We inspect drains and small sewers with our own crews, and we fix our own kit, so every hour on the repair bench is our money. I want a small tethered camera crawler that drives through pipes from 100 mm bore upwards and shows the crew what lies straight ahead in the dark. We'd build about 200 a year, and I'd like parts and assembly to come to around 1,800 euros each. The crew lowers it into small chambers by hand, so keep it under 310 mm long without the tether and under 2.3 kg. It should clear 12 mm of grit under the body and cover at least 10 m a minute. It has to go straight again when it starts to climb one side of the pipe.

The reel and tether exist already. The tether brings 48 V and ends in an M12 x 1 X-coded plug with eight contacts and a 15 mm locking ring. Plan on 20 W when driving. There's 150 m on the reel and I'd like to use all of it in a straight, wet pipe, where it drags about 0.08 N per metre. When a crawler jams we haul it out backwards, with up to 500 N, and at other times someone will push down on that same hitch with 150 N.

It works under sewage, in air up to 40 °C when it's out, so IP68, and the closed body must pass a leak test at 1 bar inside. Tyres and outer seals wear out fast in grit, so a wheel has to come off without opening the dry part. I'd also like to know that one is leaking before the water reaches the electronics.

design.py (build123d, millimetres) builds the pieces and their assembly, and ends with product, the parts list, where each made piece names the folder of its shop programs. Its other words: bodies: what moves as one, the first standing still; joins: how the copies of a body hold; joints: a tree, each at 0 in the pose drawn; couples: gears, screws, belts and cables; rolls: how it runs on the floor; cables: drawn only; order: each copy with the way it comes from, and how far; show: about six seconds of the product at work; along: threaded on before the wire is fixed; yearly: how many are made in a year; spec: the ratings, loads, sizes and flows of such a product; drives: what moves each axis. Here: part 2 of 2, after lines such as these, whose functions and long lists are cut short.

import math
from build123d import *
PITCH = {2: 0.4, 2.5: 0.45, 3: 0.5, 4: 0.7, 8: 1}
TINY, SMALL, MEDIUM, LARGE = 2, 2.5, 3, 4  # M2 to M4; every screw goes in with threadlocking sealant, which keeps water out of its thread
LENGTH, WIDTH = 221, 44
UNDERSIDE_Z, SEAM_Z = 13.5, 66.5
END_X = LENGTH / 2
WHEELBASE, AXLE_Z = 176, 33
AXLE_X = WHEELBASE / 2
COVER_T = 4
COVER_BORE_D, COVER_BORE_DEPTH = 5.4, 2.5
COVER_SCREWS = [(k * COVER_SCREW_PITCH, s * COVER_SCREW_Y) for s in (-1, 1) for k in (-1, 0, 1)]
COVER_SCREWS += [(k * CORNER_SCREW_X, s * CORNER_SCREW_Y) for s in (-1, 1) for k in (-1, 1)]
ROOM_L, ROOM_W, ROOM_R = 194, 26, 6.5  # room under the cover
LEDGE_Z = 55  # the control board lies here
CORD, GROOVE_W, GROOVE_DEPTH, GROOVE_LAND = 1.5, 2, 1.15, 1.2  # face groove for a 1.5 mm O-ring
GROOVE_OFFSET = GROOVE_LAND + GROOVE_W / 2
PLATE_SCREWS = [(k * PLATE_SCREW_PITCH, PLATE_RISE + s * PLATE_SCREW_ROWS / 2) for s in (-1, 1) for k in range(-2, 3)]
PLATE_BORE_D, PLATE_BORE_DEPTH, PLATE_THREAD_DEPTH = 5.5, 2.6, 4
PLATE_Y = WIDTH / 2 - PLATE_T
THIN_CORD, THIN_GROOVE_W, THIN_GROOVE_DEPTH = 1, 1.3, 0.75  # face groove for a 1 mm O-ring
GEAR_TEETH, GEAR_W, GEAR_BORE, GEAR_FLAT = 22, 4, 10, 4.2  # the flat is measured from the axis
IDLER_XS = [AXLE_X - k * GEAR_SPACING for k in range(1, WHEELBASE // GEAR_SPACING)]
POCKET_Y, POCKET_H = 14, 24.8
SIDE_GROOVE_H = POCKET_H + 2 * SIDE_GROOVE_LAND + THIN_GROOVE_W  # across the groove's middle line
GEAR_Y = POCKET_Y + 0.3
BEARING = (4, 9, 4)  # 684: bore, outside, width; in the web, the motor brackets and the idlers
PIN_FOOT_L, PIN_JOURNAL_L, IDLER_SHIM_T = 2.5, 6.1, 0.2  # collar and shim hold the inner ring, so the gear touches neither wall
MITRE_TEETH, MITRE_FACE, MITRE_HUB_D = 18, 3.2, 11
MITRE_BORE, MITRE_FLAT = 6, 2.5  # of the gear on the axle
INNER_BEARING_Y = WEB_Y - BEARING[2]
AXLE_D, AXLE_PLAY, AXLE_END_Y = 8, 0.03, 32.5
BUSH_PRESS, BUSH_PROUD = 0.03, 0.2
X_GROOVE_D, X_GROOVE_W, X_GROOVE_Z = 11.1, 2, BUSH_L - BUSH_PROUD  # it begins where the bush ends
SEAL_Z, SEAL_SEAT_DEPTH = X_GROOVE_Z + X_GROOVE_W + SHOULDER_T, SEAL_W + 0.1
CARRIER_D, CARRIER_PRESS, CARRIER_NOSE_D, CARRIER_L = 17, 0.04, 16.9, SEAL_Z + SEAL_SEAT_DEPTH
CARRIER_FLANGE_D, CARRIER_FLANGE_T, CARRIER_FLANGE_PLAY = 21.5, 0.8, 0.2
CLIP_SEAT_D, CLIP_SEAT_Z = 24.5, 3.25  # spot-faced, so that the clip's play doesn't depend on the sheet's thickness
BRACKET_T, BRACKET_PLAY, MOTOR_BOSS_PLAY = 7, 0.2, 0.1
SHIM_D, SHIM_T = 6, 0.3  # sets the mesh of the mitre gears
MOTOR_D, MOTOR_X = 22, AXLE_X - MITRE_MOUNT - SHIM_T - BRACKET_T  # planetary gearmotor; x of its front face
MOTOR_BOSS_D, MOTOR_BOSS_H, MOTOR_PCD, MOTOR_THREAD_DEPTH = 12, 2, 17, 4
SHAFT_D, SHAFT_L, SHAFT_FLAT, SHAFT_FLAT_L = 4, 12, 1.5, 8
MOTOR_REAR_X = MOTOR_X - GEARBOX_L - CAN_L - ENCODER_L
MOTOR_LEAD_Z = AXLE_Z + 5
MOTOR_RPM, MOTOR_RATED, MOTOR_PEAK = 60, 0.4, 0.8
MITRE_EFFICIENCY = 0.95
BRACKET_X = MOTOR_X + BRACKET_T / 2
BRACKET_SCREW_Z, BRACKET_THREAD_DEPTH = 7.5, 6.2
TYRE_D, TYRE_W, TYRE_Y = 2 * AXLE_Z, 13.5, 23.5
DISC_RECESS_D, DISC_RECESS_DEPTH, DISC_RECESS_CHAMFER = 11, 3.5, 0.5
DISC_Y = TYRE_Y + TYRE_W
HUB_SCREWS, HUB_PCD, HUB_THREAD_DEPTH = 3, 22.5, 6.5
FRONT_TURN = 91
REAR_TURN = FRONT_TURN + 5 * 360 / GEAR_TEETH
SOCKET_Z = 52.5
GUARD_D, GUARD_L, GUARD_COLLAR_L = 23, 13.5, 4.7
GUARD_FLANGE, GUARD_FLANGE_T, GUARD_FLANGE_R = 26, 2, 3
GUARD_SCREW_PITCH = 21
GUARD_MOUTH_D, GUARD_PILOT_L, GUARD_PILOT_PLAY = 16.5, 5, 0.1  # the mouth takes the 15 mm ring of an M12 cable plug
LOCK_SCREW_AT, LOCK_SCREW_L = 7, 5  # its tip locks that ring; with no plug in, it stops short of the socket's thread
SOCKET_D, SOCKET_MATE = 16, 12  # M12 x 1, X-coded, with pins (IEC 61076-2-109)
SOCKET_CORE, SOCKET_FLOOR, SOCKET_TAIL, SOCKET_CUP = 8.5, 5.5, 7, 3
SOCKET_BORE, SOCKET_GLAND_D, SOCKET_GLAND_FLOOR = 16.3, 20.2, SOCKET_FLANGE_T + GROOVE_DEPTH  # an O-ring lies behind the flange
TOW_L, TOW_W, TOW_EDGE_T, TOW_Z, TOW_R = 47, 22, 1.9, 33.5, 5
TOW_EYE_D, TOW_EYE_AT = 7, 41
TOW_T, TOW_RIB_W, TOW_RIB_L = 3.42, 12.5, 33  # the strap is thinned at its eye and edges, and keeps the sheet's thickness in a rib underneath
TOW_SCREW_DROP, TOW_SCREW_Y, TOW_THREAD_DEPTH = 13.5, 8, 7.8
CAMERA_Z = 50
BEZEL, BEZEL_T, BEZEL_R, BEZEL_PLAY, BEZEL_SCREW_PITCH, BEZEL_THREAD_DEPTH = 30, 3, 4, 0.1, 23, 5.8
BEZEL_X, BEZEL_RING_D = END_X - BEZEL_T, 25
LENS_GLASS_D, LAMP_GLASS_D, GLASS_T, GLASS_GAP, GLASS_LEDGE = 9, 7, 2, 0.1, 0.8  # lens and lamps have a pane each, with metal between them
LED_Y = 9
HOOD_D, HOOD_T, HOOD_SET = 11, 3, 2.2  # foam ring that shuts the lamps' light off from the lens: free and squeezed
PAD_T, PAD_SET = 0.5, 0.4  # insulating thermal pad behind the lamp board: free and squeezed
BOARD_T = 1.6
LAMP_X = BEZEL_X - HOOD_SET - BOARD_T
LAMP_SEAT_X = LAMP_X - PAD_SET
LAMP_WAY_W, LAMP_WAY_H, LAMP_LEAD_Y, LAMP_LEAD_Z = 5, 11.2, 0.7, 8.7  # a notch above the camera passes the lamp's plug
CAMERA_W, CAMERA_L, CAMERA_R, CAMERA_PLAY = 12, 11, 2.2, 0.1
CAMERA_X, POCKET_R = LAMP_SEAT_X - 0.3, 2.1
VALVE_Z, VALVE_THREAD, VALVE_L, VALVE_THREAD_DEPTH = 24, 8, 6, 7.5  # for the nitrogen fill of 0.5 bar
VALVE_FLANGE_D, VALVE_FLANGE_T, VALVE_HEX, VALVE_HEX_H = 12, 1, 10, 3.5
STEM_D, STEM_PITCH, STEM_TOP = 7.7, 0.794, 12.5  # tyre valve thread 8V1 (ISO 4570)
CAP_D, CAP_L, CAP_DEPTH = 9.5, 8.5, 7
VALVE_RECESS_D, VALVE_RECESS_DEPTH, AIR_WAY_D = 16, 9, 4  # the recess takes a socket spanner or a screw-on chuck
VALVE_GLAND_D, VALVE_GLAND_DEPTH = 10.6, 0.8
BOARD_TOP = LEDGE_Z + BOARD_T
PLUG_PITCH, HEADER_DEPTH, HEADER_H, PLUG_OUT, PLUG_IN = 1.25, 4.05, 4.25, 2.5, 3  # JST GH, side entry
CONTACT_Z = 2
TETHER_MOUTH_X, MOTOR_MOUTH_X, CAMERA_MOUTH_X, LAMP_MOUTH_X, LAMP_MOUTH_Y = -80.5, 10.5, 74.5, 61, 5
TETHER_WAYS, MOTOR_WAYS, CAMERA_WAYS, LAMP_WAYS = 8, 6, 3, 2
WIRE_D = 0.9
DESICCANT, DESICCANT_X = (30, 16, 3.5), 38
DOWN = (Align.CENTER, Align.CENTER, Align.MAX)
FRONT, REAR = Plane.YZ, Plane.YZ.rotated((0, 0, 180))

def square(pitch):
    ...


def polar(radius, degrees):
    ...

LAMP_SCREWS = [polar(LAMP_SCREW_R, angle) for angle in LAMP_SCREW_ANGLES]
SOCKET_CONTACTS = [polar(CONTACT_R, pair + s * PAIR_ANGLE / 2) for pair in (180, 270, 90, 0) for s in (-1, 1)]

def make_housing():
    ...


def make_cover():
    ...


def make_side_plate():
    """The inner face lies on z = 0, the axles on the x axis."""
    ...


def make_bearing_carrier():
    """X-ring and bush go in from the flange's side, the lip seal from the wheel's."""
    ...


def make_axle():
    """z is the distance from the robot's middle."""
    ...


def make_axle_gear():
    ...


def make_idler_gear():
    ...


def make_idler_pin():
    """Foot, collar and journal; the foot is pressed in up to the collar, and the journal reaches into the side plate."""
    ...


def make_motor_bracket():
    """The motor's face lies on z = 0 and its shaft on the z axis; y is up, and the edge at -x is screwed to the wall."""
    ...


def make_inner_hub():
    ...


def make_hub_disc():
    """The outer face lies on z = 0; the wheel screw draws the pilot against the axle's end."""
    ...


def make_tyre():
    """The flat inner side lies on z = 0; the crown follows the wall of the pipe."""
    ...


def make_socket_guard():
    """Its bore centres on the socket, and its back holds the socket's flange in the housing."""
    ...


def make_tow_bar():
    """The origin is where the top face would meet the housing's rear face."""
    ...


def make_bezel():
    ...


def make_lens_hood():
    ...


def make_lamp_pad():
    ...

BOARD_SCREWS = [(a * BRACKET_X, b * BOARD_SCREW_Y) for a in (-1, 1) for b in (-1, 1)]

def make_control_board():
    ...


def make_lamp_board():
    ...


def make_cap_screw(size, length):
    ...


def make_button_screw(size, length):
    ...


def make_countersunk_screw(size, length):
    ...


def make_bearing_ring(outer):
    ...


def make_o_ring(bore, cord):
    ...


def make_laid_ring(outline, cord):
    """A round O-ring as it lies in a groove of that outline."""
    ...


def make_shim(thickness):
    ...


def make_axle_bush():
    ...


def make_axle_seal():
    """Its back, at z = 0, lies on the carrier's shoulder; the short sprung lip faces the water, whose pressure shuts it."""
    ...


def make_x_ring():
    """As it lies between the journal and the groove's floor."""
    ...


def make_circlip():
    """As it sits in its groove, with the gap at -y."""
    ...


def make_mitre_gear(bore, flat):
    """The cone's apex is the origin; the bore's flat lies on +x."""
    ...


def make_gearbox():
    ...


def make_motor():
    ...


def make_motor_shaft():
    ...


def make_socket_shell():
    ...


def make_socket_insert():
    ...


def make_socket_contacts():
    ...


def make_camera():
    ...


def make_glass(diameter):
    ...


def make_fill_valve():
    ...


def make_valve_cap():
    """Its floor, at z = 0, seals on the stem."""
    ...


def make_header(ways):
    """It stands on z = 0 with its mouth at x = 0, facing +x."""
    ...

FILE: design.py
def make_plug(ways):
    span = (ways - 1) * PLUG_PITCH
    with BuildPart() as plug:
        with Locations((-PLUG_IN, 0, CONTACT_Z)):
            Box(PLUG_IN + PLUG_OUT, span + 2, 2.6, align=(Align.MIN, Align.CENTER, Align.CENTER))
        with Locations((0.5, 0, CONTACT_Z)):
            Box(PLUG_OUT - 0.5, span - 1, HEADER_H - CONTACT_Z, align=(Align.MIN, Align.CENTER, Align.MIN))  # latch's thumb pad
        with Locations((-PLUG_IN, 0, CONTACT_Z - 1.35)):
            Box(PLUG_IN, 0.9, 0.45, align=(Align.MIN, Align.CENTER, Align.MIN), mode=Mode.SUBTRACT)
    return plug.part


def make_desiccant():
    with BuildPart() as bag:
        Box(*DESICCANT, align=DOWN)
        fillet(bag.edges(), 1.2)
    return bag.part


# ================================================================ places
# The left drive is the right one turned half round. Wheels count: front right, rear right, rear left, front left.
SIDES = [Location(), Rot(0, 0, 180)]


def across(x, y, z=0, turn=0):
    """On both sides: y out from the middle and z above the axles, with the piece's z pointing outward."""
    return [side * Pos(x, -y, AXLE_Z + z) * Rot(90, 0, 0) * Rot(0, 0, turn) for side in SIDES]


def by_side(rows):
    return [row[k] for k in range(len(SIDES)) for row in rows]


def at_axles(y):
    return by_side([across(AXLE_X, y, turn=FRONT_TURN), across(-AXLE_X, y, turn=REAR_TURN)])


def at_idlers(y):
    return by_side([across(x, y, turn=FRONT_TURN if k % 2 else 180 / GEAR_TEETH - FRONT_TURN) for k, x in enumerate(IDLER_XS)])


def on_front(x, y=0, z=CAMERA_Z):
    return Location(FRONT) * Pos(y, z, x)


def on_rear(x, y=0, z=SOCKET_Z):
    return Location(REAR) * Pos(y, z, x)


PINION_TURN = (180 - FRONT_TURN * MITRE_TEETH) % 360 / MITRE_TEETH
MOTORS = [side * on_front(MOTOR_X, 0, AXLE_Z) for side in SIDES]
SHAFTS = [motor * Rot(0, 0, 180 - PINION_TURN) for motor in MOTORS]
PINIONS = [shaft * Pos(0, 0, AXLE_X - MOTOR_X) * Rot(180, 0, 0) for shaft in SHAFTS]
MITRES = across(AXLE_X, 0, turn=FRONT_TURN)
TETHER_HEADER = Pos(TETHER_MOUTH_X, 0, BOARD_TOP) * Rot(0, 0, 180)
CAMERA_HEADER, LAMP_HEADER = Pos(CAMERA_MOUTH_X, 0, BOARD_TOP), Pos(LAMP_MOUTH_X, LAMP_MOUTH_Y, BOARD_TOP)
MOTOR_HEADERS = [side * Pos(MOTOR_MOUTH_X, 0, BOARD_TOP) * Rot(0, 0, 180) for side in SIDES]
PINION_BEARINGS = [motor * Pos(0, 0, BRACKET_T - BEARING[2]) for motor in MOTORS]

if __name__ == "__main__":
    cap_4, cap_6, cap_10, hub_screw = make_cap_screw(SMALL, 4), make_cap_screw(SMALL, 6), make_cap_screw(SMALL, 10), make_cap_screw(MEDIUM, 8)
    wheel_screw, tow_screw = make_button_screw(MEDIUM, 8), make_button_screw(LARGE, 10)
    bracket_screw, bezel_screw, lamp_screw = make_countersunk_screw(MEDIUM, 8), make_countersunk_screw(SMALL, 8), make_cap_screw(TINY, 5)
    plate, carrier, bush, seal = make_side_plate(), make_bearing_carrier(), make_axle_bush(), make_axle_seal()
    x_ring, carrier_ring, clip = make_x_ring(), make_o_ring(CARRIER_D, THIN_CORD), make_circlip()
    cover_ring = make_laid_ring(RectangleRounded(ROOM_L + 2 * GROOVE_OFFSET, ROOM_W + 2 * GROOVE_OFFSET, ROOM_R + GROOVE_OFFSET), CORD)
    side_ring = make_laid_ring(SlotCenterToCenter(WHEELBASE, SIDE_GROOVE_H), THIN_CORD)
    axle, axle_gear, idler, pin = make_axle(), make_axle_gear(), make_idler_gear(), make_idler_pin()
    outer_ring, inner_ring, idler_shim, pinion_shim = make_bearing_ring(True), make_bearing_ring(False), make_shim(IDLER_SHIM_T), make_shim(SHIM_T)
    mitre, pinion = make_mitre_gear(MITRE_BORE, MITRE_FLAT), make_mitre_gear(SHAFT_D + AXLE_PLAY, SHAFT_FLAT + AXLE_PLAY)
    bracket, gearbox, motor, shaft = make_motor_bracket(), make_gearbox(), make_motor(), make_motor_shaft()
    hub, disc, tyre = make_inner_hub(), make_hub_disc(), make_tyre()
    motor_header, motor_plug, lamp_glass = make_header(MOTOR_WAYS), make_plug(MOTOR_WAYS), make_glass(LAMP_GLASS_D)
    assembly = Compound(children=[
        Location() * make_housing(),  # Housing-1
        Pos(0, 0, SEAM_Z) * make_cover(),  # Cover-1
        Pos(0, 0, SEAM_Z - GROOVE_DEPTH / 2) * cover_ring,  # Cover O-ring-1
        *[Pos(x, y, SEAM_Z + COVER_T - COVER_BORE_DEPTH) * cap_6 for x, y in COVER_SCREWS],  # Cover screw
        *[at * plate for at in across(0, PLATE_Y)],  # Side plate
        *[at * side_ring for at in across(0, PLATE_Y - THIN_GROOVE_DEPTH / 2)],  # Side O-ring
        *[at * cap_4 for at in by_side([across(x, WIDTH / 2 - PLATE_BORE_DEPTH, z) for x, z in PLATE_SCREWS])],  # Plate screw
        *[at * carrier for at in at_axles(PLATE_Y)],  # Bearing carrier
        *[at * carrier_ring for at in at_axles(PLATE_Y + CARRIER_FLANGE_T + THIN_GROOVE_DEPTH / 2)],  # Carrier O-ring
        *[at * clip for at in at_axles(PLATE_Y + CLIP_SEAT_Z)],  # Carrier circlip
        *[at * bush for at in at_axles(PLATE_Y - BUSH_PROUD)],  # Axle bush
        *[at * x_ring for at in at_axles(PLATE_Y + X_GROOVE_Z + X_GROOVE_W / 2)],  # Axle X-ring
        *[at * seal for at in at_axles(PLATE_Y + SEAL_Z)],  # Axle seal
        *[at * outer_ring for at in at_axles(INNER_BEARING_Y)],  # Inner bearing outer ring
        *[at * inner_ring for at in at_axles(INNER_BEARING_Y)],  # Inner bearing inner ring
        *[at * axle for at in at_axles(0)],  # Axle
        *[at * axle_gear for at in at_axles(GEAR_Y)],  # Axle gear
        *[at * pin for at in at_idlers(POCKET_Y - PIN_FOOT_L)],  # Idler pin
        *[at * idler for at in at_idlers(GEAR_Y)],  # Idler gear
        *[at * outer_ring for at in at_idlers(GEAR_Y)],  # Idler bearing outer ring
        *[at * inner_ring for at in at_idlers(GEAR_Y)],  # Idler bearing inner ring
        *[at * idler_shim for at in at_idlers(GEAR_Y + GEAR_W)],  # Idler shim
        *[at * mitre for at in MITRES],  # Axle mitre gear
        *[at * pinion for at in PINIONS],  # Motor mitre gear
        *[at * bracket for at in MOTORS],  # Motor bracket
        *[at * outer_ring for at in PINION_BEARINGS],  # Pinion bearing outer ring
        *[at * inner_ring for at in PINION_BEARINGS],  # Pinion bearing inner ring
        *[at * Pos(0, 0, BRACKET_T) * pinion_shim for at in MOTORS],  # Pinion shim
        *[at * gearbox for at in MOTORS],  # Gearbox
        *[at * motor for at in MOTORS],  # Motor
        *[at * shaft for at in SHAFTS],  # Motor shaft
        *[at * Pos(0, s * MOTOR_PCD / 2, BRACKET_T) * cap_10 for at in MOTORS for s in (-1, 1)],  # Motor screw
        *[at * bracket_screw for at in by_side([across(BRACKET_X, POCKET_Y - 0.09, s * BRACKET_SCREW_Z) for s in (-1, 1)])],  # Bracket screw
        *[at * hub for at in at_axles(TYRE_Y)],  # Inner hub
        *[at * tyre for at in at_axles(TYRE_Y)],  # Tyre
        *[at * disc for at in at_axles(DISC_Y)],  # Hub disc
        *[at * Pos(*polar(HUB_PCD / 2, k * 360 / HUB_SCREWS)) * hub_screw for at in at_axles(DISC_Y) for k in range(HUB_SCREWS)],  # Hub screw
        *[at * wheel_screw for at in at_axles(DISC_Y - DISC_RECESS_DEPTH)],  # Wheel screw
        on_rear(END_X) * make_socket_guard(),  # Socket guard-1
        on_rear(END_X - SOCKET_GLAND_FLOOR + GROOVE_DEPTH / 2) * make_o_ring(SOCKET_D, CORD),  # Socket O-ring-1
        on_rear(END_X) * make_socket_shell(),  # Socket shell-1
        on_rear(END_X) * make_socket_insert(),  # Socket insert-1
        on_rear(END_X) * make_socket_contacts(),  # Socket contacts-1
        Pos(-END_X - LOCK_SCREW_AT, 0, SOCKET_Z + GUARD_D / 2) * make_button_screw(MEDIUM, LOCK_SCREW_L),  # Lock screw-1
        *[on_rear(END_X + GUARD_FLANGE_T, y, SOCKET_Z + z) * cap_6 for y, z in square(GUARD_SCREW_PITCH)],  # Guard screw
        Pos(-END_X, 0, TOW_Z) * make_tow_bar(),  # Tow bar-1
        *[on_rear(END_X + TOW_T, s * TOW_SCREW_Y, TOW_Z - TOW_SCREW_DROP) * tow_screw for s in (-1, 1)],  # Tow screw
        on_front(CAMERA_X) * make_camera(),  # Camera-1
        on_front(LAMP_SEAT_X - (PAD_T - PAD_SET) / 2) * make_lamp_pad(),  # Lamp pad-1
        on_front(LAMP_X) * make_lamp_board(),  # Lamp board-1
        *[on_front(LAMP_X + BOARD_T, y, CAMERA_Z + z) * lamp_screw for y, z in LAMP_SCREWS],  # Lamp screw
        on_front(BEZEL_X - (HOOD_T + HOOD_SET) / 2) * make_lens_hood(),  # Lens hood-1
        on_front(BEZEL_X - THIN_GROOVE_DEPTH / 2) * make_o_ring(BEZEL_RING_D, THIN_CORD),  # Window O-ring-1
        on_front(BEZEL_X) * make_bezel(),  # Bezel-1
        on_front(END_X - GLASS_T - GLASS_GAP) * make_glass(LENS_GLASS_D),  # Window glass-1
        *[on_front(END_X - GLASS_T - GLASS_GAP, s * LED_Y) * lamp_glass for s in (-1, 1)],  # Lamp glass
        *[on_front(END_X - 0.05, y, CAMERA_Z + z) * bezel_screw for y, z in square(BEZEL_SCREW_PITCH)],  # Bezel screw
        on_front(END_X - VALVE_RECESS_DEPTH - VALVE_GLAND_DEPTH / 2, 0, VALVE_Z) * make_o_ring(VALVE_THREAD, THIN_CORD),  # Valve O-ring-1
        on_front(END_X - VALVE_RECESS_DEPTH, 0, VALVE_Z) * make_fill_valve(),  # Fill valve-1
        on_front(END_X - VALVE_RECESS_DEPTH + STEM_TOP, 0, VALVE_Z) * make_valve_cap(),  # Valve cap-1
        Pos(0, 0, LEDGE_Z) * make_control_board(),  # Control board-1
        *[Pos(x, y, BOARD_TOP) * cap_6 for x, y in BOARD_SCREWS],  # Board screw
        TETHER_HEADER * make_header(TETHER_WAYS),  # Tether header-1
        TETHER_HEADER * make_plug(TETHER_WAYS),  # Tether plug-1
        CAMERA_HEADER * make_header(CAMERA_WAYS),  # Camera header-1
        CAMERA_HEADER * make_plug(CAMERA_WAYS),  # Camera plug-1
        LAMP_HEADER * make_header(LAMP_WAYS),  # Lamp header-1
        LAMP_HEADER * make_plug(LAMP_WAYS),  # Lamp plug-1
        *[at * motor_header for at in MOTOR_HEADERS],  # Motor header
        *[at * motor_plug for at in MOTOR_HEADERS],  # Motor plug
        Pos(DESICCANT_X, 0, SEAM_Z) * make_desiccant(),  # Desiccant bag-1
    ])


# ================================================================ product
def made(name, material, finish):
    return {name: {"folder": name.lower().replace(" ", "_"), "material": material, "finish": finish}}


def bought(name, material, finish, grams, **more):
    return {"bought": name, "material": material, "finish": finish, "grams": grams, **more}


def screw(name, finish="stainless steel"):
    return {"bought": name, "finish": finish}


def thread(male, size, start, end, pitch=None):
    return {"male": male, "d": size, "pitch": pitch or PITCH[size], "from": list(start), "to": list(end)}


def run(name, first, count):
    return [f"{name}-{k}" for k in range(first, first + count)]


def put(copies, way, travel):
    return {"put": copies if isinstance(copies, list) else [copies], "from": list(way), "travel": travel}


def start(*copies):
    return {"put": list(copies)}


def group(name, steps, way, travel):
    return [{"group": name, "steps": steps}, put(f"@{name}", way, travel)]


def opposite(way):
    return tuple(-v for v in way)


GEARMOTOR = "planetary gear motor 22 mm, 24 V, 60 rpm, 0.4 N m, 100:1, 0.25 A, Hall encoder"
SOCKET = "sealed panel connector M12 X, male, for the tether plug, power inlet and data, 8 pins, hexagon flange 22, 60 V, 0.5 A a pin, IP68"
ALUMINIUM, GEAR_STEEL, NITRILE = "aluminium 6061-T6", "case-hardening steel 16MnCr5", "rubber NBR"
STAINLESS, FREE_STAINLESS, HARD_STAINLESS = "stainless steel 304", "stainless steel 303", "stainless steel 420"
MARINE_STAINLESS = "stainless steel 316"
WHEELS = ["front right wheel", "rear right wheel", "rear left wheel", "front left wheel"]
IDLERS = len(IDLER_XS)
PANES = ["Window glass-1", *run("Lamp glass", 1, 2)]
HEADERS = ["Tether header-1", "Camera header-1", "Lamp header-1", *run("Motor header", 1, 2)]
ABOVE, AHEAD, BEHIND = (0, 0, 1), (1, 0, 0), (-1, 0, 0)


def mitre_gear(bore, grams):
    # ordered to these sizes; stock gears have longer hubs
    return bought(f"mitre gear, module 1, 18 teeth, D-bore {bore}, hardened", "steel C45", "blackened steel", grams)


def connector(name, ways):
    unit = f"JST GH connector, {ways} ways, latching, 50 V, 1 A"
    return {f"{name} header": bought(unit, "pa66", "ivory plastic", 0.04 * ways), f"{name} plug": bought(unit, "pa66", "ivory plastic", 0.03 * ways)}


pieces = {
    **made("Housing", ALUMINIUM, "satin anodised aluminium"),
    **made("Cover", ALUMINIUM, "satin anodised aluminium"),
    **made("Side plate", STAINLESS, "brushed stainless steel"),
    **made("Bearing carrier", FREE_STAINLESS, "stainless steel"),
    **made("Axle", HARD_STAINLESS, "ground steel"),
    **made("Axle gear", GEAR_STEEL, "steel"),
    **made("Idler gear", GEAR_STEEL, "steel"),
    **made("Idler pin", FREE_STAINLESS, "stainless steel"),
    **made("Motor bracket", ALUMINIUM, "aluminium"),
    **made("Inner hub", ALUMINIUM, "anodised aluminium"),
    **made("Hub disc", ALUMINIUM, "anodised aluminium"),
    **made("Tyre", NITRILE, "black rubber"),
    **made("Socket guard", ALUMINIUM, "black anodised"),
    **made("Tow bar", MARINE_STAINLESS, "stainless steel"),
    **made("Bezel", ALUMINIUM, "satin anodised aluminium"),
    **made("Lens hood", "foam", "black foam"),
    **made("Lamp pad", "silicone", "grey rubber"),
    **made("Control board", "FR4", "green plastic"),
    **made("Lamp board", "FR4", "white plastic"),
    "Cover screw": screw("ISO4762 M2.5x6"),
    "Guard screw": screw("ISO4762 M2.5x6"),
    "Board screw": screw("ISO4762 M2.5x6"),
    "Plate screw": screw("ISO4762 M2.5x4"),
    "Lamp screw": screw("ISO4762 M2x5"),
    "Motor screw": screw("ISO4762 M2.5x10"),
    "Hub screw": screw("ISO4762 M3x8"),
    "Wheel screw": screw("ISO7380 M3x8", "blackened steel"),
    "Lock screw": screw("ISO7380 M3x5", "blackened steel"),
    "Tow screw": screw("ISO7380 M4x10"),
    "Bracket screw": screw("ISO10642 M3x8"),
    "Bezel screw": screw("ISO10642 M2.5x8"),
    "Cover O-ring": bought("O-ring 138 x 1.5, NBR 70", NITRILE, "black rubber", 0.9),
    "Side O-ring": bought("O-ring 138 x 1, NBR 70", NITRILE, "black rubber", 0.4),
    "Socket O-ring": {"bought": "ORING 16x1.5", "material": NITRILE},
    "Window O-ring": {"bought": "ORING 25x1", "material": NITRILE},
    "Valve O-ring": {"bought": "ORING 8x1", "material": NITRILE},
    "Carrier O-ring": {"bought": "ORING 17x1", "material": NITRILE},
    "Carrier circlip": bought("shaft circlip DIN 471 17 x 1, groove 16.2 x 1.1, stainless", "stainless spring steel 301", "stainless steel", 0.83, flexible=True),
    "Axle X-ring": bought("X-ring seal 8.2 x 1.78, four-lobed, for a turning shaft, NBR 70, 10 bar", NITRILE, "black rubber", 0.1),
    "Axle seal": bought("rotary shaft seal 8 x 14 x 3, pressure type, nbr, 316 spring, 3 bar", NITRILE, "black rubber", 0.6),
    "Axle bush": bought("flanged plain bush 8 x 10 x 4, flange 15, plastic, bore E10 once pressed in", "filled pa6 with solid lubricant", "dark grey plastic", 0.3),
    "Inner bearing outer ring": {"bought": "BEARING 684"},
    "Inner bearing inner ring": {"bought": "BEARING 684"},
    "Pinion bearing outer ring": {"bought": "BEARING 684"},
    "Pinion bearing inner ring": {"bought": "BEARING 684"},
    "Idler bearing outer ring": {"bought": "BEARING 684"},
    "Idler bearing inner ring": {"bought": "BEARING 684"},
    "Pinion shim": bought("shim ring 4 x 6 x 0.3", "spring steel", "steel", 0.04),
    "Idler shim": bought("shim ring 4 x 6 x 0.2", "spring steel", "steel", 0.03),
    "Axle mitre gear": mitre_gear(MITRE_BORE, 5.7),
    "Motor mitre gear": mitre_gear(SHAFT_D, 6.4),
    "Gearbox": bought(GEARMOTOR, "steel and zinc", "steel", 34,
                      threads=[thread(False, SMALL, (*polar(MOTOR_PCD / 2, a), 0), (*polar(MOTOR_PCD / 2, a), -MOTOR_THREAD_DEPTH)) for a in range(0, 360, 90)]),
    "Motor": bought(GEARMOTOR, "zinc steel", "grey zinc steel", 53),
    "Motor shaft": bought(GEARMOTOR, "steel C45", "steel", 1.6),
    "Socket shell": bought(SOCKET, "brass, nickel plated", "nickel", 24, threads=[thread(True, SOCKET_MATE, (0, 0, GUARD_PILOT_L), (0, 0, GUARD_L), 1)]),
    "Socket insert": bought(SOCKET, "pa66", "black plastic", 0.9),
    "Socket contacts": bought(SOCKET, "brass, gold plated", "gold", 0.5),
    "Camera": bought("colour camera module 12 x 12 mm, 3.6 mm F2.0 lens, composite video, 5 V 0.4 W", "aluminium and glass", "black plastic", 4),
    "Window glass": bought("borosilicate glass disc 9 x 2", "glass", "clear", 0.3),
    "Lamp glass": bought("borosilicate glass disc 7 x 2", "glass", "clear", 0.2),
    "Fill valve": bought("Schrader fill valve 8V1 with core, screw-in M8 x 1, 10 bar", "brass, nickel plated", "nickel", 7,
                         threads=[thread(True, VALVE_THREAD, (0, 0, 0), (0, 0, -VALVE_L)), thread(True, STEM_D, (0, 0, VALVE_FLANGE_T + VALVE_HEX_H), (0, 0, STEM_TOP), STEM_PITCH)]),
    "Valve cap": bought("sealing valve cap 8V1", "brass, nickel plated", "nickel", 2.2, threads=[thread(False, STEM_D, (0, 0, -CAP_DEPTH), (0, 0, 0), STEM_PITCH)]),
    **connector("Tether", TETHER_WAYS),
    **connector("Motor", MOTOR_WAYS),
    **connector("Camera", CAMERA_WAYS),
    **connector("Lamp", LAMP_WAYS),
    "Desiccant bag": bought("silica gel bag 1 g, self-adhesive", "silica gel", "white plastic", 1.2),
}

bodies, joints, couples, drives = {"frame": ["Housing-1"]}, [], [], []
joins = [["Camera-1", "Housing-1", "glue"],  # in silicone, so that it can be pushed out
         ["Desiccant bag-1", "Cover-1", "glue"],
         *[[pane, "Bezel-1", "glue"] for pane in PANES],  # sealed in with black epoxy
         *[[header, "Control board-1", "solder"] for header in HEADERS],
         ["Socket insert-1", "Socket shell-1", "press"]]  # sealed in by the socket's maker
order = [start("Housing-1")]
wheel_steps = []


def hinge(name, place, axis, copies):
    bodies[name] = copies
    joints.append({"name": name, "type": "hinge", "on": "frame", "moves": name, "at": list(place.position), "axis": list(axis)})


for s, (side, out, forward) in enumerate((("right", (0, -1, 0), AHEAD), ("left", (0, 1, 0), BEHIND)), 1):
    driven, geared = 2 * s - 1, 2 * s
    idlers = range((s - 1) * IDLERS + 1, s * IDLERS + 1)

    # each side's joints: two wheels, seven idlers and the motor's shaft
    for w in (driven, geared):
        turning = [f"{name}-{w}" for name in ("Axle", "Axle gear", "Inner bearing inner ring", "Inner hub", "Tyre", "Hub disc", "Wheel screw")]
        turning += run("Hub screw", HUB_SCREWS * (w - 1) + 1, HUB_SCREWS) + [f"Axle mitre gear-{s}"] * (w == driven)
        hinge(WHEELS[w - 1], at_axles(PLATE_Y)[w - 1], (0, 1, 0), turning)
        joins += [[f"Axle gear-{w}", f"Axle-{w}", "glue"], [f"Bearing carrier-{w}", f"Side plate-{s}", "press"],
                  [f"Inner bearing outer ring-{w}", "Housing-1", "glue"], [f"Axle bush-{w}", f"Bearing carrier-{w}", "press"], [f"Axle seal-{w}", f"Bearing carrier-{w}", "press"]]
    train = [(WHEELS[driven - 1], f"Axle gear-{driven}")]
    for i in idlers:
        hinge(f"idler {i}", at_idlers(GEAR_Y + GEAR_W / 2)[i - 1], (0, 1, 0), [f"Idler gear-{i}", f"Idler bearing outer ring-{i}"])
        joins += [[f"Idler bearing outer ring-{i}", f"Idler gear-{i}", "glue"], [f"Idler pin-{i}", "Housing-1", "press"]]
        train.append((f"idler {i}", f"Idler gear-{i}"))
    train.append((WHEELS[geared - 1], f"Axle gear-{geared}"))
    couples += [{"follows": b[0], "drive": a[0], "ratio": -1, "between": [b[1], a[1]]} for a, b in zip(train, train[1:])]
    hinge(f"{side} motor", MOTORS[s - 1], AHEAD, [f"{name}-{s}" for name in ("Motor shaft", "Motor mitre gear", "Pinion bearing inner ring", "Pinion shim")])
    couples.append({"follows": f"{side} motor", "drive": WHEELS[driven - 1], "ratio": -1, "between": [f"Motor mitre gear-{s}", f"Axle mitre gear-{s}"]})
    drives.append({"joint": WHEELS[driven - 1], "by": [f"Gearbox-{s}", f"Motor shaft-{s}"],
                   "rated": MOTOR_RATED * MITRE_EFFICIENCY, "peak": MOTOR_PEAK * MITRE_EFFICIENCY, "speed": MOTOR_RPM * 6, "brake": False})
    joins += [[f"Pinion bearing outer ring-{s}", f"Motor bracket-{s}", "glue"],
              [f"Pinion bearing inner ring-{s}", f"Motor shaft-{s}", "press"],  # a push fit; the bearing's balls hold the ring endways
              [f"Motor mitre gear-{s}", f"Motor shaft-{s}", "glue"], [f"Axle mitre gear-{s}", f"Axle-{driven}", "glue"]]  # on their flats, in retaining compound

    # each side's assembly
    order += [put([f"Inner bearing outer ring-{w}", f"Inner bearing inner ring-{w}"], out, 25) for w in (driven, geared)]
    order.append(put([f"Idler pin-{i}" for i in idlers], out, 15))
    order += group(f"{side} motor unit", [
        start(f"Motor bracket-{s}"),
        put([f"Pinion bearing outer ring-{s}", f"Pinion bearing inner ring-{s}"], forward, 8),
        *group(f"{side} gearmotor", [start(f"Gearbox-{s}", f"Motor-{s}", f"Motor shaft-{s}")], opposite(forward), 15),
        put(run("Motor screw", 2 * s - 1, 2), forward, 20),
        put(f"Pinion shim-{s}", forward, 8),
        put(f"Motor mitre gear-{s}", forward, 12)], ABOVE, 50)
    order.append(put(run("Bracket screw", 2 * s - 1, 2), out, 20))
    for w in (driven, geared):
        order += group(f"axle {w}", [start(f"Axle-{w}"), put(f"Axle gear-{w}", out, 20)] + [put(f"Axle mitre gear-{s}", opposite(out), 15)] * (w == driven), out, 25)
    for i in idlers:
        order += group(f"idler gear {i}", [start(f"Idler gear-{i}"), put([f"Idler bearing outer ring-{i}", f"Idler bearing inner ring-{i}"], out, 6)], out, 12)
    order.append(put([f"Idler shim-{i}" for i in idlers], out, 6))
    order.append(put(f"Side O-ring-{s}", out, 20))
    plate_steps = [start(f"Side plate-{s}")]
    for w in (driven, geared):
        plate_steps += group(f"carrier {w}", [start(f"Bearing carrier-{w}"), put(f"Axle X-ring-{w}", opposite(out), 8), put(f"Axle bush-{w}", opposite(out), 6),
                                              put(f"Axle seal-{w}", out, 6), put(f"Carrier O-ring-{w}", out, 12)], opposite(out), 12)
        plate_steps.append(put(f"Carrier circlip-{w}", out, 10))
        wheel_steps += group(f"wheel {w}", [start(f"Inner hub-{w}"), put(f"Tyre-{w}", out, 15), put(f"Hub disc-{w}", out, 10),
                                            put(run("Hub screw", HUB_SCREWS * (w - 1) + 1, HUB_SCREWS), out, 12)], out, 15)
        wheel_steps.append(put(f"Wheel screw-{w}", out, 15))
    order += group(f"{side} plate", plate_steps, out, 20)
    order.append(put(run("Plate screw", len(PLATE_SCREWS) * (s - 1) + 1, len(PLATE_SCREWS)), out, 12))

order += [
    # camera, lamp board and socket go in with their leads and plugs already on, each plug first
    put("Camera-1", AHEAD, 25), put("Lamp pad-1", AHEAD, 15), put("Lamp board-1", AHEAD, 15), put(run("Lamp screw", 1, 2), AHEAD, 15),
    put("Lens hood-1", AHEAD, 10), put("Window O-ring-1", AHEAD, 10),
    *group("bezel", [start("Bezel-1"), put(PANES, AHEAD, 5)], AHEAD, 10), put(run("Bezel screw", 1, 4), AHEAD, 12),
    put("Valve O-ring-1", AHEAD, 15), put("Fill valve-1", AHEAD, 20), put("Valve cap-1", AHEAD, 10),
    put("Tow bar-1", BEHIND, 15), put(run("Tow screw", 1, 2), BEHIND, 60),
    *group("socket", [start("Socket shell-1", "Socket insert-1", "Socket contacts-1"), put("Socket O-ring-1", AHEAD, 15)], BEHIND, 20),  # its key on top
    put("Socket guard-1", BEHIND, 15), put(run("Guard screw", 1, 4), BEHIND, 22), put("Lock screw-1", ABOVE, 10),
    *group("board", [start("Control board-1"), put(HEADERS, ABOVE, 10)], ABOVE, 20),
    put(run("Board screw", 1, 4), ABOVE, 20),
    *[{"put": [header.replace("header", "plug")], "path": [[way * (PLUG_IN + 1), 0, 0], [0, 0, 15]]} for header, way in zip(HEADERS, (-1, 1, 1, -1, 1))],
    put("Cover O-ring-1", ABOVE, 10),
    *group("cover", [start("Cover-1"), put("Desiccant bag-1", opposite(ABOVE), 10)], ABOVE, 15),
    put(run("Cover screw", 1, len(COVER_SCREWS)), ABOVE, 12),
    *wheel_steps,
]

# Rails. 48 V, 0.4 A running and 0.75 A at most: from the reel, whose stop button cuts it, through two pins each way of the tether socket
#     and Tether plug-1 to fuse F1 (1 A), reverse diode D1 and surge diode D2 on the control board. The live tether ends in sockets.
#   24 V, 1 A and 1.25 A briefly: converter U1, for the H-bridges U4 and U5, which hold each motor to 0.5 A.
#     When the crawler is towed, at up to 0.5 m/s, the motors feed this rail; at 28 V zener D5 lights the lamp, which takes that power. D4 clamps surges.
#   8 V, 0.6 A: converter U2, for the lamp.   5 V, 0.17 A: regulator U10, for the camera, video driver U11 and U3.
#   3.3 V, 0.06 A: regulator U3, for controller, line driver, sensors and encoders.
# Right motor: U4 and Motor plug-1; left motor: U5 and Motor plug-2; each has two motor leads and four to its Hall encoder.
# Camera (video, return, 5 V): Camera plug-1. Lamp board (8 V, return switched by Q1; two 1 W LEDs): Lamp plug-1.
# Tether socket (four pairs: 48 V, return, balanced video from U11, RS-485): Tether plug-1.
# Tilt and pressure sensors sit on the board; U9 reads to 4 bar absolute. There is no brake or fan.
WIRE_Z = BOARD_TOP + CONTACT_Z
WIRE_BEND = 4.2


def way_y(way, ways):
    return (way - (ways - 1) / 2) * PLUG_PITCH


def wire(colour, *points):
    return {"d": WIRE_D, "finish": f"{colour} plastic", "through": [["frame", list(at), list(heading)] for at, heading in points]}


def motor_lead(colour, way, end):
    y, x, down = end * way_y(way, MOTOR_WAYS), MOTOR_MOUTH_X - PLUG_OUT, (0, 0, -1)
    drop_x = MOTOR_REAR_X - WIRE_BEND
    return wire(colour, ((end * x, y, WIRE_Z), (-end, 0, 0)), ((end * drop_x, y, WIRE_Z - x + drop_x), down),
                ((end * drop_x, y, MOTOR_LEAD_Z + WIRE_BEND), down), ((end * MOTOR_REAR_X, y, MOTOR_LEAD_Z), (end, 0, 0)))


def lamp_lead(colour, way):
    y, end = LAMP_MOUTH_Y + way_y(way, LAMP_WAYS), ((2 * way - 1) * LAMP_LEAD_Y, CAMERA_Z + LAMP_LEAD_Z)
    return wire(colour, ((LAMP_MOUTH_X + PLUG_OUT, y, WIRE_Z), AHEAD), ((CAMERA_MOUTH_X + PLUG_OUT, y, WIRE_Z), AHEAD), ((ROOM_L / 2 - 2, *end), AHEAD), ((LAMP_X, *end), AHEAD))


cables = [
    *[motor_lead(colour, way, end) for end in (1, -1) for way, colour in enumerate(("red", "white", "blue", "black", "yellow", "green"))],
    *[wire(colour, ((TETHER_MOUTH_X - PLUG_OUT, way_y(way, TETHER_WAYS), WIRE_Z), BEHIND), ((SOCKET_TAIL + SOCKET_CUP - END_X, y, SOCKET_Z + z), BEHIND))
      for way, (colour, (y, z)) in enumerate(zip(("brown", "brown", "blue", "blue", "orange", "yellow", "white", "green"), SOCKET_CONTACTS))],
    *[wire(colour, ((CAMERA_MOUTH_X + PLUG_OUT, way_y(way, CAMERA_WAYS), WIRE_Z), AHEAD), ((CAMERA_X - CAMERA_L, way_y(way, CAMERA_WAYS), CAMERA_Z + 3), AHEAD))
      for way, colour in enumerate(("red", "black", "yellow"))],
    *[lamp_lead(colour, way) for way, colour in enumerate(("orange", "grey"))],
]

TOW_EYE = [-END_X - TOW_EYE_AT, 0, TOW_Z - TOW_EDGE_T / 2]
product = {
    "name": "Mini pipe inspection crawler",
    "yearly": 200,
    "pieces": pieces,
    "bodies": bodies,
    "joins": joins,
    "joints": joints,
    "couples": couples,
    "drives": drives,
    "rolls": {"along": list(AHEAD), "wheels": [[name, f"Tyre-{w}"] for w, name in enumerate(WHEELS, 1)]},
    "cables": cables,
    "order": order,
    "show": [{"light": True, "seconds": 0.5}, {"move": {"roll": 420}, "seconds": 2.5}, {"light": True, "seconds": 0.5}, {"move": {"roll": 0}, "seconds": 2.5}],
    "spec": {
        "size": [278.5, 80, 70.5],
        "grams": 2000,
        "volts": 48, "watts": 20, "ip": 68,
        "mates": [["Socket shell-1", "M12x1"]],  # the tether's plug
        "loads": [{"on": "Tow bar-1", "newtons": 500, "way": list(BEHIND), "at": TOW_EYE},  # pulled out by the tether
                  {"on": "Tow bar-1", "newtons": 150, "way": list(opposite(ABOVE)), "at": TOW_EYE},  # a hand's force
                  {"in": "Housing-1", "bar": 1}],  # the leak test
    },
}
